Subject: Standard-size digital servo, 300,000 a year

Hello,

We sell kits and spares for model cars, boats, pan-tilt heads and small robot arms. We need our own standard-size digital hobby servo: it takes a control pulse and turns its output shaft to the matching angle. We expect to sell 300,000 a year and want it to cost us no more than 4 US dollars each, ex works.

It must drop into what our customers already own:
- a panel opening of 41.5 x 21 mm, with screws on a 50 x 10 mm pattern through rubber grommets with 4.6 mm necks;
- servos standing end to end, so 55 mm at most over the mounting ears;
- at most 31 mm below the mounting face, and 18 mm above it to the shaft's tip;
- horns with a 25-tooth, 5.9 mm spline, held by a 2.6 mm tapping screw;
- receivers with 0.64 mm square pins at 2.54 mm pitch, plus in the middle.

Supply is 4.8 to 6 V. At 4.8 V we need 0.54 N m at stall, which is 5.5 kg on a 10 mm horn, and 316 degrees a second unloaded. At 6 V we need 0.64 N m, drawing no more than 6.3 W. It should hold a third of the 4.8 V stall torque for long periods. Travel is 90 degrees each way for pulses of 0.5 to 2.5 ms, every 20 ms. If the electronics lose their way, the shaft must still not turn far past that.

Horns are loaded sideways through pushrods all day, and the shaft should not work loose over a season. Expect 0 to 55 °C and damp air, but no immersion. Complete with its lead, it should weigh no more than 55 g.

How you build it and who makes the pieces is up to you.

Regards,
Purchasing, model and robotics kits

## Design

**What the shaft has to carry**

The hard case is stall at 6 V: 0.64 N m, which on a 10 mm horn is also a side load of 64 N near the shaft's tip. Small brushed motors give a few mN m at stall and run free at some 16,000 rpm, and 316 degrees a second is 52.7 rpm. I leave a tenth of the speed for the gears' drag, so I need about 14,400 / 52.7 = 273:1.

The opening sets the motor. With 1.1 mm walls, a 20.5 mm case leaves about 18 mm inside, and 31 mm of depth lets a motor stand upright beside the electronics. I take a bought iron-core can motor, 17 mm across and 18 long. A coreless motor would start faster, but it costs more and the 4 dollar aim rules it out. With just over 0.95 efficiency a stage, 0.82 over four, a winding with 2.4 mN m at stall on 4.8 V would give 2.4 x 273 x 0.82 = 537 mN m. That is just the 0.54 asked, with nothing for the voltage lost in bridge and lead. So the motor is wound with a tenth fewer turns of thicker wire, for 2.67 mN m, 1.02 A and 16,000 rpm. Its 4.7 ohms, with 0.25 allowed for bridge, shunt and lead, pass 4.8 / 4.95 = 0.97 A. That leaves 2.53 mN m, and 0.57 N m at the output.

**Four stages on two pins**

Three stages would save a gear. But the last wheel can be only some 17 mm across in this case, which at module 0.5 on a ten-tooth pinion gives 3.4:1. The other 80:1 in two stages means 9:1 each, and a wheel of 81 teeth at module 0.3 is 24 mm across, wider than the opening. So there are four stages: 9:50, 11:53, 12:36 and 10:34.

Laid out in a row, their centres add up to 8.85 + 9.6 + 9.6 + 11 = 39 mm. With the motor's radius at one end and the output wheel's at the other, that is 56 mm in a 41.5 mm opening. I fold the train back and forth between two hardened 1.5 mm pins, which brings motor and output axes to 19.85 mm apart. The outer pin then lies only 0.75 mm from the motor's axis, so it cannot stand in the deck. It stands on a hood over the motor pinion, and the second gear is a hat that runs over that hood.

The third gear could have its wheel below and pinion on top. That lifts the output wheel by 2.8 mm, and the stop lug above it then needs new height: 16.3 mm above the mounting face becomes 19.1, over the limit of 18. Turned over, with its pinion pointing down, it leaves the output wheel low. The shaft's bearings are then 8 mm apart between centres.

**Nylon teeth at 75 N**

The last mesh carries 0.64 N m / 8.5 mm = 75 N. Metal gears would shrug at that, but cutting three compound gears and an output gear does not fit the price. Moulded nylon does, if the teeth are wide enough. With a 4.9 mm face, module 0.5 and a form factor near 0.49, one tooth sees 75 / (4.9 x 0.5 x 0.49) = 63 MPa nominal. Damp PA6-GF30 breaks at about 110 MPa, a margin of 1.7 for a single pull at room temperature. Fatigue and 55 °C will eat into that; tooth life has to be worked out before release, and if it falls short the last pair needs wider teeth or metal. The second, third and output gears are of that material. The first gear carries much less and is plain PA6. It swells more in damp heat than the glass-filled case that sets its centres, so its wheel teeth are thinned by 0.048 mm instead of the 0.012 to 0.020 used elsewhere, and that stage has deeper roots.

Each moulded gear should have three equal gates, so that it stays round. The motor pinion has only 0.3 mm of wall under its teeth; it is brass, turned and hobbed, and lightly pressed on the motor's knurl.

**A shaft that stays tight**

A plain bore in the cover would be cheapest, but its wear would go straight into play at the horn. I spend money here on two stock ball bearings, 6 x 10 x 3. With the horn's load at the tip, the upper one bears 64 x 14.8 / 8 from the horn and about 10 N from the teeth, 128 N in all, against a static rating of 218 N. The lower one sits inside the output wheel, on a tower of the case, which costs no height. Only outer rings are pressed; inner rings slide on, so no press force goes through the balls.

The angle is read by a 13 mm potentiometer directly under the output. A sensor geared off to one side would add its own backlash to the reading. The shaft passes up through the tower into a slot in the output gear, where four crush ribs bite 0.05 mm into its flats. Its 220 degrees cover the 188 between the stops.

The stops are a lug on the output wheel and two faces in the top cover, 94 degrees each way. At a mean radius of 6.3 mm they take 0.64 / 0.0063 = 102 N, so each has a buttress behind it. If the electronics lose the current cap as well, the motor passes 6 / 4.95 = 1.21 A on 6 V. That makes 0.70 N m, and 0.70 / 0.0063 = 111 N on the stop.

**Three shells, four screws**

Two shells split lengthwise would be one piece fewer, but every bearing and pin seat would then be made of two halves. Any mismatch would come off meshes with as little as 0.024 mm of backlash. I split the case across instead. The middle case has a deck that carries motor, tower and both pins in one moulding, so one tool sets the lower seat of every gear axis. The top cover carries the upper bearing, the pins' upper ends and the ears. The bottom cover closes the electronics.

All three are moulded in PA6-GF30, with walls mostly about 1.1 mm thick and draft away from their partings. At 300,000 a year each gets its own steel tool. Aluminium shells of the same walls weigh twice as much, adding roughly 14 g and taking the servo past 55 g. Four 2 x 30 mm screws come up from the base, through the middle case, and cut about 7 mm of thread in the top cover.

The ears are 54.5 mm over all. A closed 4.6 mm hole on 50 mm centres with 1.5 mm of land would need 57.6 mm, so the holes are open to the end through 3 mm slots, and the grommets are squeezed in.

**Wires, and the order things go in**

The board is 17.9 x 20 mm FR4, under the potentiometer and beside the motor. It drives the motor through a bridge and caps the motor's current at 1.1 A, because 1.0 A would give only 0.58 N m on 6 V. It also caps what the bridge draws from the supply at 1.0 A, which is less than the motor's current while the bridge chops. After 2 s without movement the motor's current drops to a third of its cap. The lead is a flat ribbon of three 1.5 mm cores, led through a moulded rubber strain relief that the shells squeeze, and ends in a bought plug. Motor and potentiometer wires lie in loops, so the board can come out on them.

Pins go into the middle case first, then the motor with its pinion from below and its two screws from above. The first and second gears, the output gear with its bearing, and the third gear drop on from above. After grease, the top cover goes on. The servo is turned over; the potentiometer is pushed home at mid travel and only then clamped by its screw, so the slot centres it across its flats. Board, strain relief, bottom cover and four screws follow, and last a die-cut polyester label. For service, lifting off the bottom cover bares the electronics; its four screws hold the top cover too, so the servo stays upside down meanwhile.

**Against the email**

- Opening: met for the case, 20.5 x 40.7 mm in 21 x 41.5. The lead's rubber boot stands 4.8 mm out of one end, so the servo is tilted in, lead end first; thick panels are to be tried.
- Ears, depth and height: met, at 54.5, 27.8 and 16.3 mm against 55, 31 and 18.
- Screw pattern, spline, horn screw and plug: met, with 4.6 mm holes on 50 x 10 mm, 25 teeth on 5.9 mm, a 2.1 mm pilot for the 2.6 mm screw, and 2.54 mm pitch with plus in the middle.
- Stall at 4.8 V: met by calculation only when cold, at 0.57 N m with 0.25 ohm lost in bridge, shunt and lead. At 6 V, 1.1 A gives 2.86 mN m and 0.64 N m. Both hold for a cold winding; a warm one gives less. At 55 °C both are missed: copper has 14% more resistance, so 4.8 V passes 4.8 / 5.6 = 0.86 A, for 0.50 N m, and the supply cap leaves 0.60 N m on 6 V. That takes a motor with more torque per watt, unless the figures are meant for room temperature, which I have yet to ask. Both to be tested.
- Speed: to be tested. Before the gears' drag it is 16,000 / 273 = 58.6 rpm by calculation, or 352 degrees a second, so the drag may take a tenth.
- Power: met by calculation, with nothing to spare. At 0.64 N m motor, bridge and lead take 1.1 x 1.1 x 4.95 = 6.0 W, which is 1.0 A at 6 V. With 0.05 A for the electronics that makes 6 V x 1.05 A = 6.3 W, all that is allowed. To be tested.
- Travel: met, 90 degrees each way, with stops 4 degrees further out. Running into them at full speed is to be tested, as is the pulse range, which the controller's firmware sets.
- A third of stall for long periods: the current limit is set for it; heating is to be tested.
- Mass: met, at 47 g of 55.
- Shaft tight after a season, and damp heat: to be tested.
- Cost: not costed; pieces, tools and assembly must be priced against the 4 dollars before tooling. Moulded gears and shells, the iron-core motor and stock bearings serve it.

Some weak spots stay open. There is no clutch, so a hard blow on the horn, or a full-speed run into a rigid block, can strip teeth. The end stops are such a block: the impact is to be calculated, and the stops cushioned if the teeth can't bear it. There is no brake: without supply only friction and the motor's cogging hold the angle. Backlash at the horn is an estimated 0.9 degrees. The seams and shaft have no seals, so damp air gets in, and splashes would too; the board needs a protective lacquer, not specified yet.

design.py (build123d, millimetres) builds the pieces and their assembly, and ends with product, the parts list, where each made piece names the folder of its shop programs. Its other words: bodies: what moves as one, the first standing still; joins: how the copies of a body hold; joints: a tree, each at 0 in the pose drawn; couples: gears, screws, belts and cables; cables: drawn only; order: each copy with the way it comes from, and how far; show: about six seconds of the product at work; yearly: how many are made in a year; spec: the ratings, loads, sizes and flows of such a product; drives: what moves each axis; tools: tool points with their payload; tolerances: datums, sizes and fits that matter, by piece. Part 1 of 2:

FILE: design.py
"""Standard-size digital hobby servo: three shells, a can motor, four nylon spur stages, potentiometer and board."""

import math

from build123d import *


ON = (Align.CENTER, Align.CENTER, Align.MIN)
UNDER = (Align.CENTER, Align.CENTER, Align.MAX)

# Case: x across, y toward the output; heights are taken from the base
CASE_W, CASE_L, CASE_R = 20.5, 40.7, 1.1  # at the lower seam
DRAFT, SHORT_DRAFT = 0.5, 1.0
WALL, ROOT_R = 1.1, 0.3
LOWER_SEAM, UPPER_SEAM, SEAM_BREAK = 3.5, 24.4, 0.1
BASE_DRAFT, BASE_EDGE_R = 1.5, 0.5
LIP_T, LIP_H, LIP_PLAY, LIP_DRAFT, LEAD_IN = 0.9, 0.7, 0.08, 8, 0.25

# Top cover
ROOF_Z, ROOF_EDGE_R, BLEND_R = 37.7, 0.5, 0.25
SLOPE_Y, SLOPE_ANGLE, SLOPE_R = -1.0, 12, 15
BEVEL_Y = 17.5
PLATE_W, PLATE_Y, PLATE_Z, PLATE_R, PLATE_NOTCH_D, PLATE_EDGE_R = 17.2, 0.2, 38.1, 1.0, 6.2, 0.15
PAD_W, PAD_Y0, PAD_Y1, PAD_Z, PAD_R, PAD_EDGE_R = 17.6, -14.2, -1.5, 38.2, 0.9, 0.3
PAD_H, PAD_DRAFT, PAD_FRONT_ANGLE = 4.0, 5, 20
FRAME_W, FRAME_L, FRAME_DEPTH = 16.2, 10.7, 0.45
FRAME_Y = (PAD_Y0 + PAD_Y1) / 2
LABEL_W, LABEL_L, LABEL_T, LABEL_R = 14.6, 9.0, 0.1, 0.5
BUTTON_D, DIMPLE_D, DIMPLE_DEPTH = 4.2, 1.5, 0.08  # the round boss over the centre pin, level with the label's frame
BOSS_FOOT_D, BOSS_TOP_D, BOSS_Z, BOSS_EDGE_R = 13.6, 11.4, 39.7, 0.7
STEP_D, STEP_Z, SHAFT_HOLE_D = 9.8, 39.9, 6.6
TAB_Z, TAB_T, TAB_SPAN, TAB_R, TAB_EDGE_R = 27.8, 2.5, 54.5, 1.5, 0.15
MOUNT_X, MOUNT_Y, MOUNT_D, MOUNT_SLOT = 10.0, 50.0, 4.6, 3.0  # open holes for the rubber grommets of a standard servo bay
TAB_RIB_T, TAB_RIB_H, TAB_ROOT_R = 1.4, 2.5, 0.4
CEILING_Z = ROOF_Z - WALL

# Gear train: module, pinion teeth, wheel teeth, pressure angle; 273 : 1 in all
STAGE_1 = (0.3, 9, 50, 20)
STAGE_2, STAGE_3, STAGE_4 = (0.3, 11, 53, 20), (0.4, 12, 36, 25), (0.5, 10, 34, 25)
ADDENDUM, DEDENDUM = 0.9, 1.15  # x module: short teeth, whose tips keep a land
SHIFT = 0.3  # plus on pinions, minus on wheels
BACKLASH = 0.04  # x module, off each tooth
FAST_BACKLASH, FAST_DEDENDUM = 0.16, 1.25  # x module: the unfilled first wheel swells more than the case, so it has thinner teeth, and its stage deeper roots
ROOT_ROUND = 0.27  # x module, the depth of the rounded root


def centres(stage):
    return stage[0] * (stage[1] + stage[2]) / 2


def pinion_tip(stage):
    return stage[0] * (stage[1] / 2 + ADDENDUM + SHIFT)


def wheel_tip(stage):
    return stage[0] * (stage[2] / 2 + ADDENDUM - SHIFT)


OUTPUT_Y = 10.1
CENTRE_Y = OUTPUT_Y - centres(STAGE_4)
OUTER_Y = CENTRE_Y - centres(STAGE_2)
MOTOR_Y = CENTRE_Y - centres(STAGE_1)
TIP_ROOM, END_PLAY, WHEEL_GAP = 0.3, 0.1, 0.5
HUB_GAP = END_PLAY / 2  # under each of the centre pin's two gears, so that both pins have the same float
FACE_1, FACE_2, FACE_3, FACE_4 = 1.0, 1.8, 2.3, 4.9
GEAR_1_Z = 24.0  # the first wheel runs inside the locating rim, the second above it
GEAR_2_Z = GEAR_1_Z + FACE_1 + WHEEL_GAP
GEAR_3_Z = GEAR_2_Z + FACE_2 + WHEEL_GAP
OUTPUT_Z = GEAR_3_Z
WHEEL_3_Z = OUTPUT_Z + FACE_4 + WHEEL_GAP
TRAIN_TOP = WHEEL_3_Z + FACE_3
PIN_D, GEAR_BORE, PIN_SEAT_D, PIN_SOCKET_D, PIN_BOSS_D = 1.5, 1.54, 1.485, 1.52, 3.5  # holes moulded on ground core pins
CENTRE_PIN_L, CENTRE_PIN_Z, OUTER_PIN_L, OUTER_PIN_Z = 15, 22.3, 10, 26.7
PIN_SPARE = 0.2  # over each pin, whose length is good to 0.1
HAT_BORE, HAT_WALL, HAT_Z, SHANK_D = 8.4, 1.0, 29.0, 6.0
DISH_D0, DISH_D1, DISH_DEPTH = 6.6, 11.0, 1.2

# Output shaft and its two bearings
BEARING_BORE, BEARING_D, BEARING_W, INNER_RING_D, OUTER_RING_BORE = 6, 10, 3, 7.2, 8.8  # MR106ZZ
SEAT_D, JOURNAL_D = BEARING_D - 0.01, BEARING_BORE - 0.01  # outer rings are lightly pressed, inner rings slide on
UPPER_BEARING_Z, RING_RELIEF, SHAFT_PLAY = 35.8, 0.3, 0.15
SPLINE_TEETH, SPLINE_D, SPLINE_ROOT_D, SPLINE_L, SPLINE_TOP = 25, 5.9, 5.5, 3.7, 44.1  # 25T servo spline
HORN_HOLE_D, HORN_HOLE_DEPTH = 2.1, 8.0  # pilot for the horn's 2.6 tapping screw
HUB_D = 6.6
SLOT_Z, SLOT_W, SLOT_L, SLOT_DEPTH, SLOT_LEAD_IN = 3.5, 2.2, 3.4, 2.9, 0.3  # for the potentiometer's flats
CRUSH_RIB_D, CRUSH_RIB_PITCH, CRUSH = 0.4, 1.5, 0.05  # two ribs bite into each flat, so that the sensor has no play
LUG_W, LUG_REACH, LUG_H, STOP_T, STOP_FROM = 2.4, 7.3, 2.3, 1.4, 5.3
BUTTRESS_R, BUTTRESS_L, BUTTRESS_T = 6.6, 3.8, 1.2  # behind each stop, which takes 100 N at stall
TRAVEL, STOP_ANGLE = 90, 94  # each way from the middle

# Middle case
DECK_Z, DECK_T = 23.0, 1.3
DECK_UNDER = DECK_Z - DECK_T
RIM_Z = UPPER_SEAM + LIP_H
RIB_T, DECK_RIB_H = 1.0, 1.0
PEDESTAL_D, TOWER_BORE, HOOD_D, HOOD_T = 7.0, 3.8, 6.9, 0.9
WHEEL_WAY = 15.9  # between the tower and the hood: the first gear drops on its pin from above
HOOD_Z = GEAR_2_Z + WHEEL_GAP
POT_RING_H, LEDGE_X, PARTITION_Y = 3.0, 7.3, -0.5

# Screws
SCREW_X, SCREW_Y = 15.4, 35.6
SCREW_D, SCREW_PITCH, SCREW_L, SCREW_HEAD_D, SCREW_HEAD_H = 2.0, 0.6, 30, 3.4, 1.3
SCREW_CLEAR_D, SCREW_PILOT_D, SCREW_BOSS_R, SCREW_RECESS_D, SCREW_Z = 2.2, 1.7, 2.0, 3.6, 1.6
SCREW_PILOT_TOPS = (32.7, 35.3)  # cored up to the roof, at the motor end and at the output end
SCREW_WAIST_Z = (LOWER_SEAM + UPPER_SEAM) / 2
MOTOR_SCREW_X, MOTOR_SCREW_D, MOTOR_SCREW_PITCH, MOTOR_SCREW_L, MOTOR_SCREW_CLEAR_D = 11.0, 1.6, 0.35, 3, 1.8
MOTOR_HEAD_D, MOTOR_HEAD_H = 3.2, 1.3
POT_SCREW_R, POT_SCREW_ANGLE, POT_SCREW_L, POT_WASHER_D, POT_WASHER_T = 8.4, -50, 5, 5.4, 0.4
POT_NIP = 0.1  # the screw's boss stops short of the potentiometer's back, so that the washer always clamps it

# Motor
MOTOR_D, MOTOR_L, MOTOR_CAP_D, MOTOR_CAP_L = 17.0, 18.0, 16.0, 1.0
MOTOR_BOSS_D, MOTOR_BOSS_H, MOTOR_SHAFT_D, MOTOR_SHAFT_L = 5.0, 1.2, 1.5, 4.0
MOTOR_END_T, MAGNET_BORE, ARMATURE_D, ARMATURE_L, COMMUTATOR_D, COMMUTATOR_L = 2.2, 12.0, 11.4, 10.0, 3.5, 3.0
TAG_X, TAG_W, TAG_T, TAG_H = 10.0, 1.6, 0.3, 1.9
PILOT_D = MOTOR_BOSS_D + 0.06
PINION_L, PINION_BORE, PINION_CHAMFER = 2.5, 1.5, 0.15
KNURL_D, KNURL_ROOT_D, KNURL_RIBS, KNURL_GROOVE = 1.53, 1.4, 12, 0.25
PINION_Z = DECK_UNDER + MOTOR_SHAFT_L - PINION_L

# Potentiometer
POT_D, POT_H, POT_SHAFT_D, POT_SHAFT_L, POT_FLATS, POT_FLAT_L = 13.0, 5.0, 3.0, 12.0, 2.0, 3.0
POT_KEY_R, POT_KEY_W, POT_KEY_T, POT_KEY_H = 5.2, 1.8, 1.0, 1.1
POT_LUG_Y, POT_LUG_W, POT_LUG_H = 4.6, 1.0, 1.5
POT_WALL, WIPER_D, WIPER_T = 1.0, 10.0, 1.6
POT_PLAY = 0.06
POT_BACK = DECK_UNDER - POT_H
POT_SCREW_AT = (POT_SCREW_R * math.cos(math.radians(POT_SCREW_ANGLE)), OUTPUT_Y + POT_SCREW_R * math.sin(math.radians(POT_SCREW_ANGLE)))

# Board
BOARD_W, BOARD_Y0, BOARD_Y1, BOARD_Z, BOARD_T, BOARD_NOTCH_R = 17.9, -1.0, 19.0, 8.5, 1.0, 2.2
PITCH = 2.54
LEAD_PAD_Y, POT_PAD_Y, MOTOR_PAD_Y, WIRE_HOLE_D = 12.8, 17.3, 0.8, 0.9
LEAD_PADS = [(k * PITCH, LEAD_PAD_Y) for k in (-1, 0, 1)]  # signal, plus, ground
POT_PADS = [(k * PITCH, POT_PAD_Y) for k in (-1, 0, 1)]  # 3.3 V, wiper, ground
MOTOR_PADS = [(k * TAG_X / 2, MOTOR_PAD_Y) for k in (-1, 1)]

# Lead and strain relief
CORE_D, MOTOR_WIRE_D, POT_WIRE_D = 1.5, 1.0, 0.6
MOTOR_LOOP_R, MOTOR_LOOP_GAP, POT_LOOP_R, POT_LOOP_Y = 3.0, 2.0, 2.0, 2.8  # slack, so that the board comes out of the case on its wires
NECK_W, NECK_H, FLANGE_W, FLANGE_H, FLANGE_T = 6.6, 3.3, 8.2, 4.6, 1.0
NECK_SQUEEZE = 0.15  # all round: the shells close the neck on the lead
BOOT_W, BOOT_H, BOOT_L, BOOT_TAPER, BOOT_R = 7.2, 3.9, 3.8, 5, 0.5

# JR plug: three sockets at 2.54 for 0.64 square pins
PLUG_L, PLUG_W, PLUG_T, PLUG_BEVEL = 13.2, 7.6, 2.6, 0.5
COLLAR_L, COLLAR_W, COLLAR_T = 3.6, 8.1, 3.2
PLUG_CELL, PLUG_NOSE, PLUG_MOUTH = 1.8, 0.8, 1.0
LATCH_X, LATCH_W, LATCH_L, LATCH_SLIT, LATCH_DEPTH = 5.6, 1.5, 3.0, 0.25, 0.35
NOTCH_RAMP, COLLAR_RAMP = 1.0, 1.2
CONTACT_BOX, CONTACT_BOX_L, CONTACT_BORE, CONTACT_L, CRIMP_D = 1.7, 4.8, 0.7, 10.5, 1.1
PLUG_AT, PLUG_HEADING, PLUG_LEAN, PLUG_DIP = (19.2, 10.8), 56, 11, 7


def slope(degrees):
    return math.tan(math.radians(degrees))


def inset_at(z):
    """How far the drafted wall has come in from the lower seam."""
    return (z - LOWER_SEAM) * slope(DRAFT)


def outline(z, inset):
    """The plan of the case at height z, drawn in by inset."""
    with BuildSketch(Plane.XY.offset(z), mode=Mode.PRIVATE) as plan:
        RectangleRounded(CASE_W - 2 * inset, CASE_L - 2 * inset, CASE_R)
    return plan.sketch


def drafted(plan, height, angle=DRAFT):
    """A level sketch extruded up or down, with its sides drafted away from it."""
    root = Plane((0, 0, plan.vertices()[0].Z), z_dir=(0, 0, math.copysign(1, height)))
    solids = []
    for face in plan.faces():
        with BuildPart(mode=Mode.PRIVATE) as prism:
            extrude(face, amount=abs(height), dir=root.z_dir)
            draft([f for f in prism.faces() if abs(f.normal_at().Z) < 0.5], root, angle)
        solids += prism.solids()
    return solids


def corner_bosses(z, height, boss_r, angle):
    """A block round each case screw, which runs out into both walls and tapers away from z."""
    with BuildSketch(Plane.XY.offset(z), mode=Mode.PRIVATE) as plan:
        with GridLocations(SCREW_X + 2 * boss_r, SCREW_Y + 2 * boss_r, 2, 2):
            RectangleRounded(4 * boss_r, 4 * boss_r, boss_r)
    return drafted(plan.sketch, height, angle)


def pocket(z, height, inset, boss_r, angle):
    """What lies inside the walls and the corner bosses; it tapers away from z."""
    with BuildPart() as inside:
        with BuildSketch(Plane.XY.offset(z), mode=Mode.PRIVATE) as plan:
            Rectangle(CASE_W - 2 * inset, CASE_L - 2 * inset)
        add(drafted(plan.sketch, height, angle))
        add(corner_bosses(z + height, -height, boss_r + abs(height) * slope(angle), angle), mode=Mode.SUBTRACT)
    return inside.part


def post(d, height, angle=SHORT_DRAFT, mode=Mode.ADD):
    """A drafted boss or hole, d across at its root; it hangs down if the height is negative."""
    tip = d / 2 - abs(height) * slope(angle)
    if height > 0:
        Cone(d / 2, tip, height, align=ON, mode=mode)
    else:
        Cone(tip, d / 2, -height, align=UNDER, mode=mode)


def lead_in(d, down=True, size=LEAD_IN):
    """A chamfer at the mouth of a hole that runs down, or up, from here."""
    if down:
        Cone(d / 2 - size, d / 2 + size, 2 * size, align=UNDER, mode=Mode.SUBTRACT)
    else:
        Cone(d / 2 + size, d / 2 - size, 2 * size, align=ON, mode=Mode.SUBTRACT)


def bearing_seat(relief):
    """The seat of a bearing's outer ring, which runs up from here; its shoulder stands clear of the shield and the inner ring."""
    Cylinder(SEAT_D / 2, BEARING_W, align=ON, mode=Mode.SUBTRACT)
    Cylinder(OUTER_RING_BORE / 2, BEARING_W + relief, align=ON, mode=Mode.SUBTRACT)
    lead_in(BEARING_D, down=False)


def rims(builder, z, *diameters):
    """The circles at height z that have about these diameters."""
    return [e for e in builder.edges().filter_by(GeomType.CIRCLE) if e.is_closed and abs(e.arc_center.Z - z) < 0.01 and any(abs(2 * e.radius - d) < 0.3 for d in diameters)]


def polar(r, angle):
    return r * math.cos(angle), r * math.sin(angle)


def teeth(module, count, pressure_angle, shift, z, backlash=BACKLASH, dedendum=DEDENDUM):
    """An involute spur gear's section at height z, with a tooth on +x."""
    alpha = math.radians(pressure_angle)
    pitch_r = module * count / 2
    base_r, tip_r, root_r = pitch_r * math.cos(alpha), pitch_r + module * (ADDENDUM + shift), pitch_r - module * (dedendum - shift)
    foot_r = root_r + ROOT_ROUND * module
    start_r = max(base_r, foot_r)

    def half(r):
        roll = math.acos(min(base_r / r, 1))
        return (math.pi / 2 + 2 * shift * math.tan(alpha) - backlash) / count + math.tan(alpha) - alpha - math.tan(roll) + roll

    radii = [start_r + (tip_r - start_r) * f for f in (0, 0.2, 0.55, 1)]
    step = 2 * math.pi / count
    with BuildLine(mode=Mode.PRIVATE) as tooth:
        for side in (-1, 1):
            Spline(*(polar(r, side * half(r)) for r in radii))
            if foot_r < base_r:
                Line(polar(foot_r, side * half(base_r)), polar(base_r, side * half(base_r)))
        ThreePointArc(polar(tip_r, -half(tip_r)), (tip_r, 0), polar(tip_r, half(tip_r)))
        ThreePointArc(polar(foot_r, half(start_r)), polar(root_r, step / 2), polar(foot_r, step - half(start_r)))
    section = Face(Wire([Pos(0, 0, z) * Rot(Z=k * 360 / count) * edge for k in range(count) for edge in tooth.edges()]))
    return section if section.normal_at().Z > 0 else -section


def pinion_teeth(stage, z=0, **form):
    return teeth(stage[0], stage[1], stage[3], SHIFT, z, **form)


def wheel_teeth(stage, z=0, **form):
    return teeth(stage[0], stage[2], stage[3], -SHIFT, z, **form)


def under_roof(below=0.0):
    """All that lies under the roof's slope and end bevel, or so far below them."""
    reach = CASE_L / 2 + 1
    with BuildPart() as block:
        with BuildSketch(Plane.YZ) as side:
            Polygon((-reach, 0), (reach, 0), (reach, ROOF_Z - (reach - BEVEL_Y) - 1.4 * below), (BEVEL_Y - 0.4 * below, ROOF_Z - below),
                    (SLOPE_Y, ROOF_Z - below), (-reach, ROOF_Z - below - (reach + SLOPE_Y) * slope(SLOPE_ANGLE)), align=None)
            fillet(side.vertices().sort_by_distance((SLOPE_Y, ROOF_Z))[0], SLOPE_R)
        extrude(amount=CASE_W, both=True)
    return block.part


def cover_room(wall):
    """The room under the top cover's skin."""
    with BuildPart() as room:
        with BuildSketch(Plane.XY.offset(UPPER_SEAM)):
            Rectangle(CASE_W - 2 * (inset_at(UPPER_SEAM) + wall), CASE_L - 2 * (inset_at(UPPER_SEAM) + wall))
        extrude(amount=ROOF_Z - UPPER_SEAM, taper=DRAFT)
        add(under_roof(wall), mode=Mode.INTERSECT)
        with BuildSketch(Plane.XY.offset(TAB_Z)):
            with Locations((0, (PAD_Y0 + wall / 4) / 2)):
                RectangleRounded(PAD_W + 0.8 - 2 * wall, -PAD_Y0 - wall / 4, PAD_R)
        extrude(amount=ROOF_Z - wall - TAB_Z, taper=SHORT_DRAFT)
    return room.part


def tip_room(top):
    """The room round the output wheel, from the seam up to that height."""
    with BuildPart() as room:
        with Locations((0, OUTPUT_Y, UPPER_SEAM)):
            post(2 * (wheel_tip(STAGE_4) + TIP_ROOM + (WHEEL_3_Z - UPPER_SEAM) * slope(DRAFT)), top - UPPER_SEAM, DRAFT)
    return room.part


def label_pad():
    """The raised frame for the label, and the round boss that runs out of its back."""
    spread = PAD_H * slope(PAD_DRAFT)
    with BuildPart() as pad:
        with BuildSketch(Plane.XY.offset(PAD_Z - PAD_H)):
            with Locations((0, FRAME_Y - PAD_H / 2)):
                Rectangle(PAD_W + 2 * spread, PAD_Y1 - PAD_Y0 + PAD_H + 2 * spread)
        extrude(amount=PAD_H, taper=PAD_DRAFT)
        split(bisect_by=Plane((0, PAD_Y0, PAD_Z), z_dir=(0, 1, -slope(PAD_FRONT_ANGLE))), keep=Keep.TOP)
        fillet([e for e in pad.edges() if e.bounding_box().size.Z > PAD_H / 2], PAD_R)
        with Locations((0, CENTRE_Y, PAD_Z - PAD_H)):
            post(BUTTON_D + 2 * spread, PAD_H, PAD_DRAFT)
        fillet([e for e in pad.edges() if e.bounding_box().size.Z > PAD_H / 2 and abs(e.center().X) < BUTTON_D and PAD_Y1 < e.center().Y < CENTRE_Y], BLEND_R)
        fillet(pad.faces().sort_by(Axis.Z)[-1].edges(), PAD_EDGE_R)
    return pad.part


def roof_plate():
    with BuildPart() as plate:
        with BuildSketch(Plane.XY.offset(ROOF_Z - WALL / 2), mode=Mode.PRIVATE) as plan:
            with Locations((0, PLATE_Y)):
                RectangleRounded(PLATE_W, CASE_L / 2, PLATE_R, align=(Align.CENTER, Align.MIN))
            with Locations((0, CENTRE_Y)):
                Circle(PLATE_NOTCH_D / 2, mode=Mode.SUBTRACT)
        add(drafted(plan.sketch, PLATE_Z - ROOF_Z + WALL / 2, PAD_DRAFT))
        fillet(plate.faces().sort_by(Axis.Z)[-1].edges(), PLATE_EDGE_R)
        split(bisect_by=Plane((0, BEVEL_Y, ROOF_Z), z_dir=(0, 1, 1)), keep=Keep.BOTTOM)
    return plate.part


def tabs():
    """Both mounting tabs, with their open holes, their blends into the end walls and their ribs."""
    inset, top = inset_at(UPPER_SEAM), TAB_Z + TAB_T
    wall = CASE_L / 2 - inset - (TAB_T + 2 * TAB_ROOT_R) * slope(SHORT_DRAFT)
    root, tip = CASE_L / 2 - inset - WALL / 2, TAB_SPAN / 2 - 2 * TAB_EDGE_R
    with BuildPart() as plate:
        with BuildSketch(Plane.XY.offset(TAB_Z), mode=Mode.PRIVATE) as plan:
            RectangleRounded(CASE_W - 2 * inset, TAB_SPAN, TAB_R)
        add(drafted(plan.sketch, TAB_T, SHORT_DRAFT))
        chamfer(plate.faces().sort_by(Axis.Z)[-1].edges(), TAB_EDGE_R)
        with BuildSketch(Plane.YZ):
            with Locations((0, top)):
                Rectangle(2 * (wall + TAB_ROOT_R), TAB_ROOT_R, align=(Align.CENTER, Align.MIN))
            with Locations((0, top + TAB_ROOT_R)), GridLocations(2 * (wall + TAB_ROOT_R), 0, 2, 1):
                Circle(TAB_ROOT_R, mode=Mode.SUBTRACT)
        extrude(amount=CASE_W / 2 - inset - CASE_R, both=True)
        with BuildSketch(Plane.XY.offset(TAB_Z)):
            with GridLocations(MOUNT_X, MOUNT_Y, 2, 2):
                Circle(MOUNT_D / 2)
            with GridLocations(MOUNT_X, TAB_SPAN, 2, 2):
                Rectangle(MOUNT_SLOT, TAB_SPAN - MOUNT_Y)
        extrude(amount=TAB_T, mode=Mode.SUBTRACT)
        with BuildSketch(Plane.YZ):
            Polygon((root, top), (tip, top), (root, top + TAB_RIB_H), align=None)
            mirror(about=Plane.YZ)
        extrude(amount=TAB_RIB_T / 2, both=True)
    return plate.part


def make_top_cover():
    inset = inset_at(UPPER_SEAM)
    wall_y = CASE_L / 2 - inset
    with BuildPart() as cover:
        # Skin: drafted both ways from the underside of the tabs
        add(drafted(outline(TAB_Z, inset), PAD_Z - TAB_Z, SHORT_DRAFT))
        add(under_roof(), mode=Mode.INTERSECT)
        fillet([e for e in cover.edges() if e.bounding_box().min.Z > TAB_Z + TAB_T and (abs(e.center().X) > 1 or abs(e.center().Y) > wall_y - 1)], ROOF_EDGE_R)
        add(drafted(outline(TAB_Z, inset), UPPER_SEAM - TAB_Z))
        chamfer(cover.faces().sort_by(Axis.Z)[0].edges(), SEAM_BREAK)
        add(label_pad())
        fillet(cover.edges(Select.NEW), BLEND_R)
        add(roof_plate())
        with Locations((0, CENTRE_Y, PAD_Z)):
            post(DIMPLE_D, -DIMPLE_DEPTH, 60, Mode.SUBTRACT)
        # Frame for the label
        with Locations((0, FRAME_Y, PAD_Z - FRAME_DEPTH)):
            Box(FRAME_W, FRAME_L, 2 * FRAME_DEPTH, align=ON, mode=Mode.SUBTRACT)
        # Shaft boss
        with BuildSketch(Plane.XZ.offset(-OUTPUT_Y)) as boss:
            Polygon((0, PLATE_Z), (BOSS_FOOT_D / 2, PLATE_Z), (BOSS_TOP_D / 2, BOSS_Z), (STEP_D / 2, BOSS_Z), (STEP_D / 2 - 0.1, STEP_Z), (0, STEP_Z), align=None)
            fillet(boss.vertices().sort_by(Axis.X)[-2], BOSS_EDGE_R)
        revolve(axis=Axis((0, OUTPUT_Y, 0), (0, 0, 1)))
        add(tabs())
        # Inside
        add(cover_room(WALL), mode=Mode.SUBTRACT)
        add(tip_room(WHEEL_3_Z), mode=Mode.SUBTRACT)
        add(cover_fittings())
        for end, top in zip((-1, 1), SCREW_PILOT_TOPS):
            with Locations((0, end * SCREW_Y / 2, UPPER_SEAM)), GridLocations(SCREW_X, 0, 2, 1):
                post(SCREW_PILOT_D + 0.05, top - UPPER_SEAM, DRAFT, Mode.SUBTRACT)
                lead_in(SCREW_PILOT_D, down=False)
        for y, top in ((CENTRE_Y, CENTRE_PIN_Z + CENTRE_PIN_L), (OUTER_Y, OUTER_PIN_Z + OUTER_PIN_L)):
            with Locations((0, y, TRAIN_TOP + END_PLAY)):
                Cylinder(PIN_SOCKET_D / 2, top + PIN_SPARE - TRAIN_TOP - END_PLAY, align=ON, mode=Mode.SUBTRACT)
                lead_in(PIN_SOCKET_D, down=False, size=0.2)
        with Locations((0, OUTPUT_Y, UPPER_BEARING_Z)):
            bearing_seat(RING_RELIEF)
            Cylinder(SHAFT_HOLE_D / 2, SPLINE_TOP - UPPER_BEARING_Z, align=ON, mode=Mode.SUBTRACT)
    return cover.part


def cover_fittings():
    """Screw bosses, pin bosses, bearing ring and stops that hang from the cover's ceiling."""
    top = CEILING_Z + WALL / 3
    with BuildPart() as fittings:
        add(corner_bosses(top, UPPER_SEAM - top, SCREW_BOSS_R + (top - UPPER_SEAM) * slope(DRAFT), DRAFT))
        add(tip_room(ROOF_Z), mode=Mode.SUBTRACT)
        with Locations((0, CENTRE_Y, top), (0, OUTER_Y, top)):
            post(PIN_BOSS_D + 0.4, TRAIN_TOP + END_PLAY - top)
        with Locations((0, OUTPUT_Y, top)):
            post(BEARING_D + 2 * WALL, UPPER_BEARING_Z - top)
        with BuildSketch(Plane.XY.offset(top), mode=Mode.PRIVATE) as plan:
            for side in (-1, 1):
                with Locations(Location((0, OUTPUT_Y), side * STOP_ANGLE)):
                    with Locations((-side * (LUG_W + STOP_T) / 2, STOP_FROM)):
                        Rectangle(STOP_T, CASE_W / 2, align=(Align.CENTER, Align.MIN))
                    with Locations((-side * (LUG_W + BUTTRESS_L) / 2, BUTTRESS_R)):
                        Rectangle(BUTTRESS_L, BUTTRESS_T)
        add(drafted(plan.sketch, WHEEL_3_Z - top))
        add(cover_room(WALL / 2), mode=Mode.INTERSECT)
    return fittings.part


def lead_notch():
    """The notch for the strain relief, half in the middle case and half in the bottom cover."""
    with BuildPart() as notch:
        with BuildSketch(Plane.XZ.offset(-CASE_L / 2)):
            with Locations((0, LOWER_SEAM)):
                RectangleRounded(NECK_W, NECK_H, BOOT_R)
        extrude(amount=2 * WALL, both=True)
    return notch.part


def motor_pilot():
    """The motor's pilot hole, which runs on under the hood as the pinion's room."""
    with BuildPart() as pilot:
        with Locations((0, MOTOR_Y, DECK_UNDER)):
            Cylinder(PILOT_D / 2, DECK_T, align=ON)
        with Locations((0, MOTOR_Y, DECK_Z)):
            post(PILOT_D, HOOD_Z - DECK_Z)
    return pilot.part


def make_middle_case():
    rim_inset = inset_at(UPPER_SEAM) + WALL + LIP_PLAY
    with BuildPart() as case:
        add(drafted(outline(LOWER_SEAM, 0), UPPER_SEAM - LOWER_SEAM))
        chamfer(case.faces().filter_by(Axis.Z).edges(), SEAM_BREAK)
        # Locating rim and gear deck
        add(pocket(UPPER_SEAM, LIP_H, rim_inset, SCREW_BOSS_R + LIP_PLAY, LIP_DRAFT))
        add(pocket(RIM_Z, DECK_Z - RIM_Z, rim_inset + LIP_T, SCREW_BOSS_R + LIP_PLAY + LIP_T, SHORT_DRAFT), mode=Mode.SUBTRACT)
        add(deck_fittings())
        # Room for motor, potentiometer and board
        add(pocket(LOWER_SEAM, DECK_UNDER - LOWER_SEAM, WALL, SCREW_BOSS_R, DRAFT), mode=Mode.SUBTRACT)
        with BuildSketch(Plane.XY.offset(DECK_UNDER), mode=Mode.PRIVATE) as plan:
            with Locations((0, PARTITION_Y)):
                Rectangle(CASE_W - WALL, RIB_T + 0.15)
            with GridLocations(LEDGE_X + (CASE_W - WALL) / 2, 0, 2, 1):
                with Locations((0, OUTPUT_Y)):
                    Rectangle((CASE_W - WALL) / 2 - LEDGE_X, RIB_T + 0.15)
        add(drafted(plan.sketch, BOARD_Z + BOARD_T - DECK_UNDER))
        with Locations((0, OUTPUT_Y, DECK_UNDER)):
            post(POT_D + 2 * WALL, -POT_RING_H)
        with Locations((*POT_SCREW_AT, DECK_UNDER)):
            post(2 * SCREW_BOSS_R + 0.3, POT_NIP - POT_H)
        with Locations((0, OUTPUT_Y, POT_BACK)):
            post(POT_D + 2 * POT_PLAY + 2 * POT_H * slope(SHORT_DRAFT), POT_H, mode=Mode.SUBTRACT)
        with Locations((*POT_SCREW_AT, POT_BACK + POT_NIP)):
            post(SCREW_PILOT_D + 0.05, POT_SCREW_L + 0.5 - POT_NIP, DRAFT, Mode.SUBTRACT)
            lead_in(SCREW_PILOT_D, down=False, size=0.15)
        # Holes through the deck
        add(motor_pilot(), mode=Mode.SUBTRACT)
        with Locations((0, MOTOR_Y, DECK_UNDER)):
            lead_in(PILOT_D, down=False)
            with GridLocations(MOTOR_SCREW_X, 0, 2, 1):
                Cylinder(MOTOR_SCREW_CLEAR_D / 2, DECK_T, align=ON, mode=Mode.SUBTRACT)
        with Locations((0, OUTPUT_Y, DECK_UNDER)):
            post(TOWER_BORE, OUTPUT_Z + BEARING_W - DECK_UNDER, DRAFT, Mode.SUBTRACT)
            lead_in(TOWER_BORE, down=False)
            with Locations((0, POT_KEY_R)):
                Box(POT_KEY_W + POT_PLAY, POT_KEY_T + 0.2, DECK_T, align=ON, mode=Mode.SUBTRACT)
        for y, floor, mouth in ((CENTRE_Y, CENTRE_PIN_Z, GEAR_1_Z - HUB_GAP), (OUTER_Y, OUTER_PIN_Z, HAT_Z - END_PLAY)):
            with Locations((0, y, mouth)):
                Cylinder(PIN_SEAT_D / 2, mouth - floor, align=UNDER, mode=Mode.SUBTRACT)
                lead_in(PIN_SEAT_D, size=0.15)
        # Screw holes, cored from both ends
        for z in (LOWER_SEAM, UPPER_SEAM):
            with Locations((0, 0, z)):
                with GridLocations(SCREW_X, SCREW_Y, 2, 2):
                    post(SCREW_CLEAR_D + 2 * abs(SCREW_WAIST_Z - z) * slope(DRAFT), SCREW_WAIST_Z - z, DRAFT, Mode.SUBTRACT)
        add(lead_notch(), mode=Mode.SUBTRACT)
    return case.part


def deck_fittings():
    """Shaft tower with its gussets, pin bosses and the hood over the motor pinion."""
    reach, toe = (CASE_W - LIP_T) / 2 - WALL, DECK_Z + DECK_RIB_H
    with BuildPart() as fittings:
        with BuildSketch(Plane.XY.offset(DECK_Z), mode=Mode.PRIVATE) as plan:
            with Locations((0, OUTPUT_Y)):
                Rectangle(CASE_W, RIB_T + 0.1)
        add(drafted(plan.sketch, OUTPUT_Z - DECK_Z))
        with BuildSketch(Plane.XZ.offset(-OUTPUT_Y)):
            Polygon((-reach, DECK_Z), (reach, DECK_Z), (reach, toe), (0, OUTPUT_Z - WHEEL_GAP), (-reach, toe), align=None)
        extrude(amount=RIB_T, both=True, mode=Mode.INTERSECT)
        with Locations((0, OUTPUT_Y, DECK_Z)):
            post(PEDESTAL_D + 0.1, OUTPUT_Z - DECK_Z)
        with Locations((0, MOTOR_Y, DECK_Z)):
            post(HOOD_D, HOOD_Z + HOOD_T - DECK_Z)
        with Locations((0, OUTER_Y, HOOD_Z)):
            post(PIN_BOSS_D + 0.4, HAT_Z - END_PLAY - HOOD_Z, DRAFT)
        with BuildSketch(Plane.XY.offset(HAT_Z), mode=Mode.PRIVATE) as plan:
            with Locations((0, CENTRE_Y)):
                Rectangle(CASE_W, WHEEL_WAY + 2 * (HAT_Z - GEAR_1_Z) * slope(DRAFT))
        add(drafted(plan.sketch, DECK_Z - HAT_Z), mode=Mode.SUBTRACT)
        with Locations((0, OUTPUT_Y, OUTPUT_Z)):
            Cylinder(JOURNAL_D / 2, BEARING_W, align=ON)
        chamfer(fittings.faces().sort_by(Axis.Z)[-1].edges(), LEAD_IN)
        with Locations((0, CENTRE_Y, DECK_Z)):
            post(PIN_BOSS_D + 0.4, GEAR_1_Z - HUB_GAP - DECK_Z)
    return fittings.part


def make_bottom_cover():
    lip_top = LOWER_SEAM + LIP_H
    with BuildPart() as cover:
        add(drafted(outline(LOWER_SEAM, 0), -LOWER_SEAM, BASE_DRAFT))
        fillet(cover.faces().sort_by(Axis.Z)[0].edges(), BASE_EDGE_R)
        chamfer(cover.faces().sort_by(Axis.Z)[-1].edges(), SEAM_BREAK)
        # Lip, tray and the posts under the board
        add(pocket(LOWER_SEAM, LIP_H, WALL + LIP_PLAY, SCREW_BOSS_R + LIP_PLAY, LIP_DRAFT))
        add(pocket(lip_top, WALL - lip_top, WALL + LIP_PLAY + LIP_T, SCREW_BOSS_R + LIP_PLAY + LIP_T, SHORT_DRAFT), mode=Mode.SUBTRACT)
        fillet(cover.edges().filter_by_position(Axis.Z, WALL - 0.01, WALL + 0.01), ROOT_R)
        with BuildSketch(Plane.XY.offset(lip_top), mode=Mode.PRIVATE) as plan:
            with Locations((0, CASE_L / 2 - WALL)):
                Rectangle(FLANGE_W + 0.5, 2 * LIP_T, align=(Align.CENTER, Align.MAX))
        add(drafted(plan.sketch, WALL - lip_top), mode=Mode.SUBTRACT)
        post_x = CASE_W / 2 - WALL - 2 * LIP_PLAY - 0.1
        with BuildSketch(Plane.XY.offset(WALL)):
            with Locations((0, PARTITION_Y + 0.1), (0, OUTPUT_Y)):
                with GridLocations(LEDGE_X + post_x, 0, 2, 1):
                    Rectangle(post_x - LEDGE_X, RIB_T + 0.15)
        extrude(amount=BOARD_Z - END_PLAY - WALL, taper=DRAFT)
        with GridLocations(SCREW_X, SCREW_Y, 2, 2):
            Cylinder(SCREW_RECESS_D / 2, SCREW_Z, align=ON, mode=Mode.SUBTRACT)
            Cylinder(SCREW_CLEAR_D / 2, LOWER_SEAM, align=ON, mode=Mode.SUBTRACT)
        add(lead_notch(), mode=Mode.SUBTRACT)
    return cover.part


def make_pinion():
    tip = pinion_tip(STAGE_1)
    with BuildPart() as pinion:
        Cylinder(tip, PINION_L, align=ON)
        chamfer(pinion.edges().filter_by(GeomType.CIRCLE).sort_by(Axis.Z)[-1], PINION_CHAMFER)
        extrude(pinion_teeth(STAGE_1, dedendum=FAST_DEDENDUM), amount=PINION_L, mode=Mode.INTERSECT)
        Cylinder(PINION_BORE / 2, PINION_L, align=ON, mode=Mode.SUBTRACT)
    return pinion.part


def pin_bore(z0, z1):
    """A compound gear's running bore, with a lead-in at its lower end."""
    with Locations((0, 0, z0)):
        Cylinder(GEAR_BORE / 2, z1 - z0, align=ON, mode=Mode.SUBTRACT)
        lead_in(GEAR_BORE, down=False, size=0.15)


def make_first_gear():
    height = GEAR_3_Z - HUB_GAP - GEAR_1_Z
    with BuildPart() as gear:
        extrude(wheel_teeth(STAGE_1, backlash=FAST_BACKLASH, dedendum=FAST_DEDENDUM), amount=FACE_1)
        extrude(pinion_teeth(STAGE_2, FACE_1), amount=height - FACE_1)
        pin_bore(0, height)
    return gear.part


def make_second_gear():  # a hat over the hood
    crown, pinion_z, height = HAT_Z - GEAR_2_Z, WHEEL_3_Z - WHEEL_GAP - GEAR_2_Z, TRAIN_TOP - GEAR_2_Z
    with BuildPart() as gear:
        extrude(wheel_teeth(STAGE_2), amount=FACE_2)
        with Locations((0, 0, FACE_2)):
            post(HAT_BORE + 2 * HAT_WALL, crown + HAT_WALL - FACE_2)
        fillet(gear.faces().sort_by(Axis.Z)[-1].edges(), HAT_WALL / 2)
        with Locations((0, 0, crown + HAT_WALL)):
            post(SHANK_D, pinion_z - crown - HAT_WALL)
        fillet(rims(gear, crown + HAT_WALL, SHANK_D), ROOT_R)
        extrude(pinion_teeth(STAGE_3, pinion_z), amount=height - pinion_z)
        post(HAT_BORE, crown, mode=Mode.SUBTRACT)
        fillet(rims(gear, crown, HAT_BORE), ROOT_R)
        fillet(rims(gear, FACE_2, HAT_BORE + 2 * HAT_WALL), ROOT_R)
        pin_bore(crown, height)
    return gear.part


def make_third_gear():  # pinion downward, wheel hollow underneath
    wheel_z, height = WHEEL_3_Z - GEAR_3_Z, TRAIN_TOP - GEAR_3_Z
    with BuildPart() as gear:
        extrude(wheel_teeth(STAGE_3, wheel_z), amount=FACE_3)
        with Locations((0, 0, wheel_z)):
            post(DISH_D1, DISH_DEPTH, PAD_DRAFT, Mode.SUBTRACT)
        with Locations((0, 0, wheel_z + DISH_DEPTH)):
            post(DISH_D0, -DISH_DEPTH, PAD_DRAFT)
        fillet(rims(gear, wheel_z + DISH_DEPTH, DISH_D0, DISH_D1), ROOT_R)
        extrude(pinion_teeth(STAGE_4), amount=wheel_z)
        pin_bore(0, height)
    return gear.part


def make_output_gear():
    shoulder, top = UPPER_BEARING_Z - SHAFT_PLAY - OUTPUT_Z, SPLINE_TOP - OUTPUT_Z
    tooth = 2 * math.pi / SPLINE_TEETH
    with BuildPart() as gear:
        # Spline
        with BuildSketch(Plane.XY.offset(top - SPLINE_L)):
            Polygon(*(polar(d / 2, (k + f) * tooth) for k in range(SPLINE_TEETH)
                      for d, f in ((SPLINE_D, -0.14), (SPLINE_D, 0.14), (SPLINE_ROOT_D, 0.44), (SPLINE_ROOT_D, 0.56))), align=None)
        extrude(amount=SPLINE_L)
        with BuildSketch(Plane.XZ):
            Polygon((SPLINE_ROOT_D / 2 + 0.05, top), (SPLINE_D, top - SPLINE_D + SPLINE_ROOT_D / 2 + 0.05), (SPLINE_D, top), align=None)
        revolve(axis=Axis.Z, mode=Mode.SUBTRACT)
        # Wheel, hub, journal and stop lug
        extrude(wheel_teeth(STAGE_4), amount=FACE_4)
        with BuildSketch(Plane.XZ):
            Polygon((0, FACE_4), (HUB_D / 2 + 0.02, FACE_4), (HUB_D / 2, shoulder), (JOURNAL_D / 2, shoulder), (JOURNAL_D / 2, top - SPLINE_L - LEAD_IN),
                    (SPLINE_D / 2 + 0.01, top - SPLINE_L), (0, top - SPLINE_L), align=None)
        revolve(axis=Axis.Z)
        fillet(rims(gear, FACE_4, HUB_D), ROOT_R)
        with BuildSketch(Plane.XY.offset(FACE_4)):
            Rectangle(LUG_W, LUG_REACH, align=(Align.CENTER, Align.MIN))
        extrude(amount=LUG_H, taper=DRAFT)
        # Lower bearing's seat, and the slot with its crush ribs and lead-in
        bearing_seat(SLOT_Z - BEARING_W)
        with BuildSketch(Plane.XY.offset(SLOT_Z)):
            RectangleRounded(SLOT_W, SLOT_L, ROOT_R)
            with GridLocations(POT_FLATS - 2 * CRUSH + CRUSH_RIB_D, CRUSH_RIB_PITCH, 2, 2):
                Circle(CRUSH_RIB_D / 2, mode=Mode.SUBTRACT)
        extrude(amount=SLOT_DEPTH, mode=Mode.SUBTRACT)
        with BuildSketch(Plane.XY.offset(SLOT_Z)):
            Rectangle(SLOT_W + 2 * SLOT_LEAD_IN, SLOT_L + 2 * SLOT_LEAD_IN)
        extrude(amount=2 * SLOT_LEAD_IN, taper=45, mode=Mode.SUBTRACT)
        with Locations((0, 0, top)):
            post(HORN_HOLE_D, -HORN_HOLE_DEPTH, DRAFT, Mode.SUBTRACT)
            lead_in(HORN_HOLE_D, size=0.1)
    return gear.part


def lead_slot():
    with BuildSketch(Plane.XZ, mode=Mode.PRIVATE) as slot:
        SlotOverall(3 * CORE_D, CORE_D)
    return slot.sketch


def make_strain_relief():
    """Along y, with the case's outer face at y = 0."""
    with BuildPart() as relief:
        with BuildSketch(Plane.XZ):
            RectangleRounded(NECK_W + 2 * NECK_SQUEEZE, NECK_H + 2 * NECK_SQUEEZE, BOOT_R + NECK_SQUEEZE)
        extrude(amount=WALL + END_PLAY)
        with BuildSketch(Plane.XZ.offset(WALL + END_PLAY), Plane.XZ.offset(-FLANGE_T)):
            RectangleRounded(FLANGE_W, FLANGE_H, BOOT_R)
        extrude(amount=FLANGE_T)
        with BuildSketch(Plane.XZ.offset(-FLANGE_T)):
            RectangleRounded(BOOT_W, BOOT_H, 2 * BOOT_R)
        extrude(amount=-BOOT_L, taper=BOOT_TAPER)
        fillet([e for y in (FLANGE_T, FLANGE_T + BOOT_L) for e in relief.faces().filter_by_position(Axis.Y, y - 0.01, y + 0.01)[0].outer_wire().edges()], BLEND_R)
        extrude(lead_slot(), amount=FLANGE_T + BOOT_L, both=True, mode=Mode.SUBTRACT)
    return relief.part


def make_board():
    with BuildPart() as board:
        with BuildSketch():
            with Locations((0, BOARD_Y0)):
                Rectangle(BOARD_W, BOARD_Y1 - BOARD_Y0, align=(Align.CENTER, Align.MIN))
            with Locations((0, SCREW_Y / 2 + BOARD_NOTCH_R)):
                with GridLocations(SCREW_X + 2 * BOARD_NOTCH_R, 0, 2, 1):
                    RectangleRounded(4 * BOARD_NOTCH_R, 4 * BOARD_NOTCH_R, BOARD_NOTCH_R, mode=Mode.SUBTRACT)
            with Locations(*LEAD_PADS, *POT_PADS, *MOTOR_PADS):
                Circle(WIRE_HOLE_D / 2, mode=Mode.SUBTRACT)
        extrude(amount=BOARD_T)
    return board.part

def make_label():
    with BuildPart() as label:
        with BuildSketch():
            RectangleRounded(LABEL_W, LABEL_L, LABEL_R)
        extrude(amount=LABEL_T)
    return label.part


# Bought parts

def make_motor():  # front face at z = 0
    with BuildPart() as can:
        Cylinder(MOTOR_D / 2, MOTOR_L - MOTOR_CAP_L, align=UNDER)
        fillet(can.edges().filter_by(GeomType.CIRCLE).sort_by(Axis.Z)[-1], 0.6)
        Cylinder(MOTOR_CAP_D / 2, MOTOR_L, align=UNDER)
        Cylinder(MOTOR_BOSS_D / 2, MOTOR_BOSS_H, align=ON)
        with Locations((0, 0, -MOTOR_L)):
            Cylinder(MOTOR_BOSS_D / 2, MOTOR_BOSS_H, align=UNDER)
            with GridLocations(TAG_X, 0, 2, 1):
                Box(TAG_W, TAG_T, TAG_H, align=UNDER)
        with Locations((0, 0, -MOTOR_END_T)):
            Cylinder(MAGNET_BORE / 2, MOTOR_L - 2 * MOTOR_END_T, align=UNDER, mode=Mode.SUBTRACT)
        with Locations((0, 0, -MOTOR_L)):
            Cylinder(MOTOR_SHAFT_D / 2 + 0.02, MOTOR_L + MOTOR_BOSS_H, align=ON, mode=Mode.SUBTRACT)
        with GridLocations(MOTOR_SCREW_X, 0, 2, 1):
            Cylinder(MOTOR_SCREW_D / 2, MOTOR_END_T + 0.4, align=UNDER, mode=Mode.SUBTRACT)
    return can.part


def make_motor_rotor():
    with BuildPart() as rotor:
        with Locations((0, 0, MOTOR_SHAFT_L)):
            Cylinder(MOTOR_SHAFT_D / 2, MOTOR_SHAFT_L + MOTOR_L - END_PLAY, align=UNDER)
        chamfer(rotor.edges().filter_by(GeomType.CIRCLE), PINION_CHAMFER)
        with Locations((0, 0, MOTOR_SHAFT_L)):
            Cylinder(MOTOR_SHAFT_D, PINION_L, align=UNDER, mode=Mode.SUBTRACT)
        with BuildSketch(Plane.XY.offset(MOTOR_SHAFT_L - PINION_L)):
            Circle(KNURL_D / 2)
            with PolarLocations(KNURL_ROOT_D / 2, KNURL_RIBS):
                Polygon((0, 0), (KNURL_D - KNURL_ROOT_D, -KNURL_GROOVE), (KNURL_D - KNURL_ROOT_D, KNURL_GROOVE), align=None, mode=Mode.SUBTRACT)
        extrude(amount=PINION_L)
        with Locations((0, 0, -MOTOR_END_T - END_PLAY)):
            Cylinder(COMMUTATOR_D / 2, ARMATURE_L + COMMUTATOR_L, align=UNDER)
        with Locations((0, 0, -MOTOR_END_T - 0.6)):
            Cylinder(ARMATURE_D / 2, ARMATURE_L, align=UNDER)
    return rotor.part


def make_potentiometer():  # front face at z = 0
    with BuildPart() as pot:
        Cylinder(POT_D / 2, POT_H, align=UNDER)
        chamfer(pot.edges().filter_by(GeomType.CIRCLE).sort_by(Axis.Z)[-1], 0.4)
        with Locations((0, POT_KEY_R)):
            Box(POT_KEY_W, POT_KEY_T, POT_KEY_H, align=ON)
        with Locations((0, POT_LUG_Y, -POT_H)):
            with GridLocations(PITCH, 0, 3, 1):
                Box(POT_LUG_W, TAG_T, POT_LUG_H, align=UNDER)
        with Locations((0, 0, POT_WALL - POT_H)):
            Cylinder(WIPER_D / 2 + 0.3, WIPER_T + 2 * END_PLAY, align=ON, mode=Mode.SUBTRACT)
            Cylinder(POT_SHAFT_D / 2 + 0.02, POT_H, align=ON, mode=Mode.SUBTRACT)
    return pot.part


def make_potentiometer_shaft():
    with BuildPart() as shaft:
        with Locations((0, 0, POT_WALL - POT_H + END_PLAY)):
            Cylinder(WIPER_D / 2, WIPER_T, align=ON)
            Cylinder(POT_SHAFT_D / 2, POT_SHAFT_L + POT_H - POT_WALL - END_PLAY, align=ON)
        with Locations((0, 0, POT_SHAFT_L)):
            with GridLocations(POT_FLATS + POT_SHAFT_D, 0, 2, 1):
                Box(POT_SHAFT_D, POT_SHAFT_D, POT_FLAT_L, align=UNDER, mode=Mode.SUBTRACT)
        chamfer(shaft.faces().sort_by(Axis.Z)[-1].edges(), 0.3)
    return shaft.part


def make_inner_ring():
    with BuildPart() as ring:
        Cylinder(INNER_RING_D / 2, BEARING_W, align=ON)
        Cylinder(BEARING_BORE / 2, BEARING_W, align=ON, mode=Mode.SUBTRACT)
    return ring.part


def make_outer_ring():  # with its shields
    with BuildPart() as ring:
        Cylinder(BEARING_D / 2, BEARING_W, align=ON)
        chamfer(ring.edges().filter_by(GeomType.CIRCLE), 0.1)
        Cylinder(INNER_RING_D / 2 + 0.04, BEARING_W, align=ON, mode=Mode.SUBTRACT)
        with Locations((0, 0, 0), (0, 0, BEARING_W)):
            Cylinder(OUTER_RING_BORE / 2, 0.4, mode=Mode.SUBTRACT)
    return ring.part


def make_pin(length):
    with BuildPart() as pin:
        Cylinder(PIN_D / 2, length, align=ON)
        chamfer(pin.edges().filter_by(GeomType.CIRCLE), 0.15)
    return pin.part


def make_screw(d, length, head_d, head_h, washer_d=0):  # pan head with cross recess
    with BuildPart() as screw:
        Cylinder(head_d / 2, head_h, align=ON)
        fillet(screw.edges().filter_by(GeomType.CIRCLE).sort_by(Axis.Z)[-1], head_h / 2)
        if washer_d:
            Cylinder(washer_d / 2, POT_WASHER_T, align=ON)
        Cylinder(d / 2, length, align=UNDER)
        chamfer(screw.edges().filter_by(GeomType.CIRCLE).sort_by(Axis.Z)[0], d / 8)
        with BuildSketch(Plane.XZ, Plane.YZ):
            Polygon((-d / 5, head_h / 4), (d / 5, head_h / 4), (d / 2, head_h), (-d / 2, head_h), align=None)
        extrude(amount=d / 9, both=True, mode=Mode.SUBTRACT)
    return screw.part


def make_plug():
    """Along x from its mouth; the bevelled face is +z, the latches are on -z."""
    with BuildPart() as plug:
        Box(PLUG_L, PLUG_W, PLUG_T, align=(Align.MIN, Align.CENTER, Align.CENTER))
        chamfer(plug.edges().filter_by(Axis.X).group_by(Axis.Z)[-1], PLUG_BEVEL)
        with Locations((PLUG_L, 0, 0)):
            Box(COLLAR_L, COLLAR_W, COLLAR_T, align=(Align.MAX, Align.CENTER, Align.CENTER))
        with BuildSketch(Plane.XZ):
            Polygon((PLUG_L - COLLAR_L, -PLUG_T / 2), (PLUG_L - COLLAR_L, -COLLAR_T / 2), (PLUG_L - COLLAR_L + COLLAR_RAMP, -COLLAR_T / 2), align=None)
        extrude(amount=COLLAR_W, both=True, mode=Mode.SUBTRACT)
        with GridLocations(0, PITCH, 1, 3):
            Box(2 * PLUG_NOSE, PLUG_MOUTH, PLUG_MOUTH, mode=Mode.SUBTRACT)
            with Locations((PLUG_NOSE, 0, 0)):
                Box(PLUG_L, PLUG_CELL, PLUG_CELL, align=(Align.MIN, Align.CENTER, Align.CENTER), mode=Mode.SUBTRACT)
            with Locations((LATCH_X, 0, -PLUG_T / 2)):
                Box(LATCH_W, PLUG_CELL - 0.2, PLUG_T / 2, mode=Mode.SUBTRACT)
                with GridLocations(0, PLUG_CELL - 0.2 - LATCH_SLIT, 1, 2):
                    Box(LATCH_L, LATCH_SLIT, PLUG_T / 2, align=(Align.MIN, Align.CENTER, Align.CENTER), mode=Mode.SUBTRACT)
            with Locations((PLUG_NOSE + CONTACT_BOX_L + LATCH_W / 2, 0, -PLUG_CELL / 2)):
                Box(LATCH_W / 2, PLUG_CELL / 2, 0.3, align=(Align.MIN, Align.CENTER, Align.MIN))
        with BuildSketch(Plane.XZ):
            with Locations((LATCH_X, -PLUG_T / 2)):
                Polygon((-LATCH_W / 2 - NOTCH_RAMP, 0), (LATCH_W / 2 + LATCH_DEPTH, 0), (LATCH_W / 2, LATCH_DEPTH), (-LATCH_W / 2, LATCH_DEPTH), align=None)
        extrude(amount=PLUG_W, both=True, mode=Mode.SUBTRACT)
    return plug.part


def make_contact():  # along x from its mouth
    with BuildPart() as contact:
        with BuildSketch(Plane.YZ):
            Rectangle(CONTACT_BOX, CONTACT_BOX)
            Rectangle(CONTACT_BORE, CONTACT_BORE, mode=Mode.SUBTRACT)
        extrude(amount=CONTACT_BOX_L + LATCH_W / 2 - END_PLAY)
        with BuildSketch(Plane.YZ.offset(CONTACT_BOX_L)):
            Circle(CRIMP_D / 2)
        extrude(amount=CONTACT_L - CONTACT_BOX_L)
        with BuildSketch(Plane.YZ.offset(CONTACT_L)):
            Circle(CONTACT_BOX / 2)
        extrude(amount=LATCH_W)
    return contact.part


def meshed(turn, count, mate_count, toward):
    """The turn of a gear that meshes with one of count teeth, and lies in that direction from it."""
    return toward + 180 + (180 + (toward - turn) * count) / mate_count


TURN_3 = meshed(0, STAGE_4[2], STAGE_4[1], 270)
TURN_2 = meshed(TURN_3, STAGE_3[2], STAGE_3[1], 270)
TURN_1 = meshed(TURN_2, STAGE_2[2], STAGE_2[1], 90)
TURN_PINION = meshed(TURN_1, STAGE_1[2], STAGE_1[1], 270)

LEAN, DIP = math.radians(PLUG_LEAN), math.radians(PLUG_DIP)
PLUG_Z = (COLLAR_W * math.cos(LEAN) + COLLAR_T * math.sin(LEAN)) / 2 * math.cos(DIP) + PLUG_L * math.sin(DIP)
PLUG_PLACE = Pos(*PLUG_AT, PLUG_Z) * Rot(Z=PLUG_HEADING) * Rot(Y=PLUG_DIP) * Rot(X=90 - PLUG_LEAN)

# The lead's signal core through its coils: x, y, z, and the ribbon's roll from upright
LEAD_COILS = [
    (-1, 29, 4.4, 55), (0.5, 32.5, 6, 25), (1.8, 39, 8.3, 8), (4, 46, 9, 12), (7, 53.5, 10.5, 12), (10.5, 60, 11.5, 12), (15, 64.5, 12.5, 8), (20, 66.5, 13, -8),
    (25, 63.5, 13.5, -25), (27, 57, 13.5, -32), (26.5, 49, 12.5, -32), (25.5, 42, 11.5, -32), (23, 36, 10, -32), (19, 32, 7.5, -32), (14, 29.5, 5.5, -28), (9.5, 29.5, 4, -15),
    (6, 32.5, 3.8, 0), (3.5, 39, 3.8, 10), (3.5, 47.5, 3.8, 10), (7, 54, 4.5, 10), (13, 58.5, 6.5, 8), (19.5, 60, 8.5, 4), (25.5, 57.5, 8.5, -8), (28, 53, 6.5, -20),
    (26.5, 47, 4.5, -25), (21.5, 39.5, 4.5, -25), (15.5, 34, 6.5, -25), (9.5, 31.5, 9, -25), (3.5, 31, 11, -20), (-0.5, 34, 11, -5), (-2.5, 41.5, 9, 10), (-2, 52, 6, 10),
    (1.5, 60, 4.2, 8), (8.5, 64.5, 3.8, 5), (16, 65, 3.8, 0), (24, 61.5, 3.8, 0), (31, 55.5, 4, 0), (35, 48, 4.5, 0), (36.5, 40.5, 5.5, 0), (35, 34, 5.7, -5), (31, 28.5, 5.8, -10),
]


def lead_core(k):
    """Core k of the ribbon (0 signal, 1 plus, 2 ground), from its pad on the board to its contact in the plug."""
    x, bend = (k - 1) * CORE_D, BOARD_Z - LOWER_SEAM
    mouth = Vector(x, CASE_L / 2 + FLANGE_T + BOOT_L, LOWER_SEAM)
    way = (PLUG_PLACE * Pos(1, 0, 0)).position - PLUG_PLACE.position
    crimp, back = ((PLUG_PLACE * Pos(u, (1 - k) * PITCH, 0)).position for u in (PLUG_NOSE + CONTACT_L + LATCH_W, PLUG_L + 0.5))
    spine = [mouth - Vector(k * CORE_D, 0, 0), *(Vector(p[:3]) for p in LEAD_COILS), (PLUG_PLACE * Pos(PLUG_L, PITCH, 0)).position]
    points = [mouth]
    for before, here, after, (*_, roll) in zip(spine, spine[1:], spine[2:], LEAD_COILS):
        ahead = (after - before).normalized()
        right = ahead.cross(Vector(0, 0, 1)).normalized()
        across = ahead.cross(right) * math.cos(math.radians(roll)) + right * math.sin(math.radians(roll))
        points.append(here + across * (k * CORE_D))
    points.append(back)
    coils = [(here, (after - here).normalized() + (here - before).normalized()) for before, here, after in zip(points, points[1:], points[2:])]
    return [((*LEAD_PADS[k], BOARD_Z), (0, 0, -1)), ((x, LEAD_PAD_Y + bend, LOWER_SEAM), (0, 1, 0)), (mouth, (0, 1, 0)), *coils, (back, -way), (crimp, -way)]


def motor_wire(x, y):
    """From its pad, in a loop under the board, to the motor's tag on the other side."""
    high, low = BOARD_Z - MOTOR_LOOP_R, DECK_UNDER - MOTOR_L - TAG_H + MOTOR_WIRE_D / 2
    turn = y + MOTOR_LOOP_R + (MOTOR_LOOP_GAP if x > 0 else 0)
    return [((x, y, BOARD_Z), (0, 0, -1)), ((x, y + MOTOR_LOOP_R, high), (0, 1, 0)), ((0, turn + abs(x), (high + low) / 2), (-2 * x, 0, low - high)),
            ((-x, y + MOTOR_LOOP_R, low), (0, -1, 0)), ((-x, MOTOR_Y + TAG_T / 2, low), (0, -1, 0))]


def pot_wire(x, y):
    """From its lug, folded back between the potentiometer and the board, to its pad."""
    high, pad_z = POT_BACK - POT_LUG_H + POT_WIRE_D, BOARD_Z + BOARD_T
    low = high - 2 * POT_LOOP_R
    return [((x, OUTPUT_Y + POT_LUG_Y - TAG_T / 2, high), (0, -1, 0)), ((x, POT_LOOP_Y, high), (0, -1, 0)), ((x, POT_LOOP_Y - POT_LOOP_R, high - POT_LOOP_R), (0, 0, -1)),
            ((x, POT_LOOP_Y, low), (0, 1, 0)), ((x, y - (low - pad_z), low), (0, 1, 0)), ((x, y, pad_z), (0, 0, -1))]


def cable(d, finish, way):
    return {"d": d, "finish": finish, "through": [["case", list(Vector(at)), list(Vector(ahead).normalized())] for at, ahead in way]}
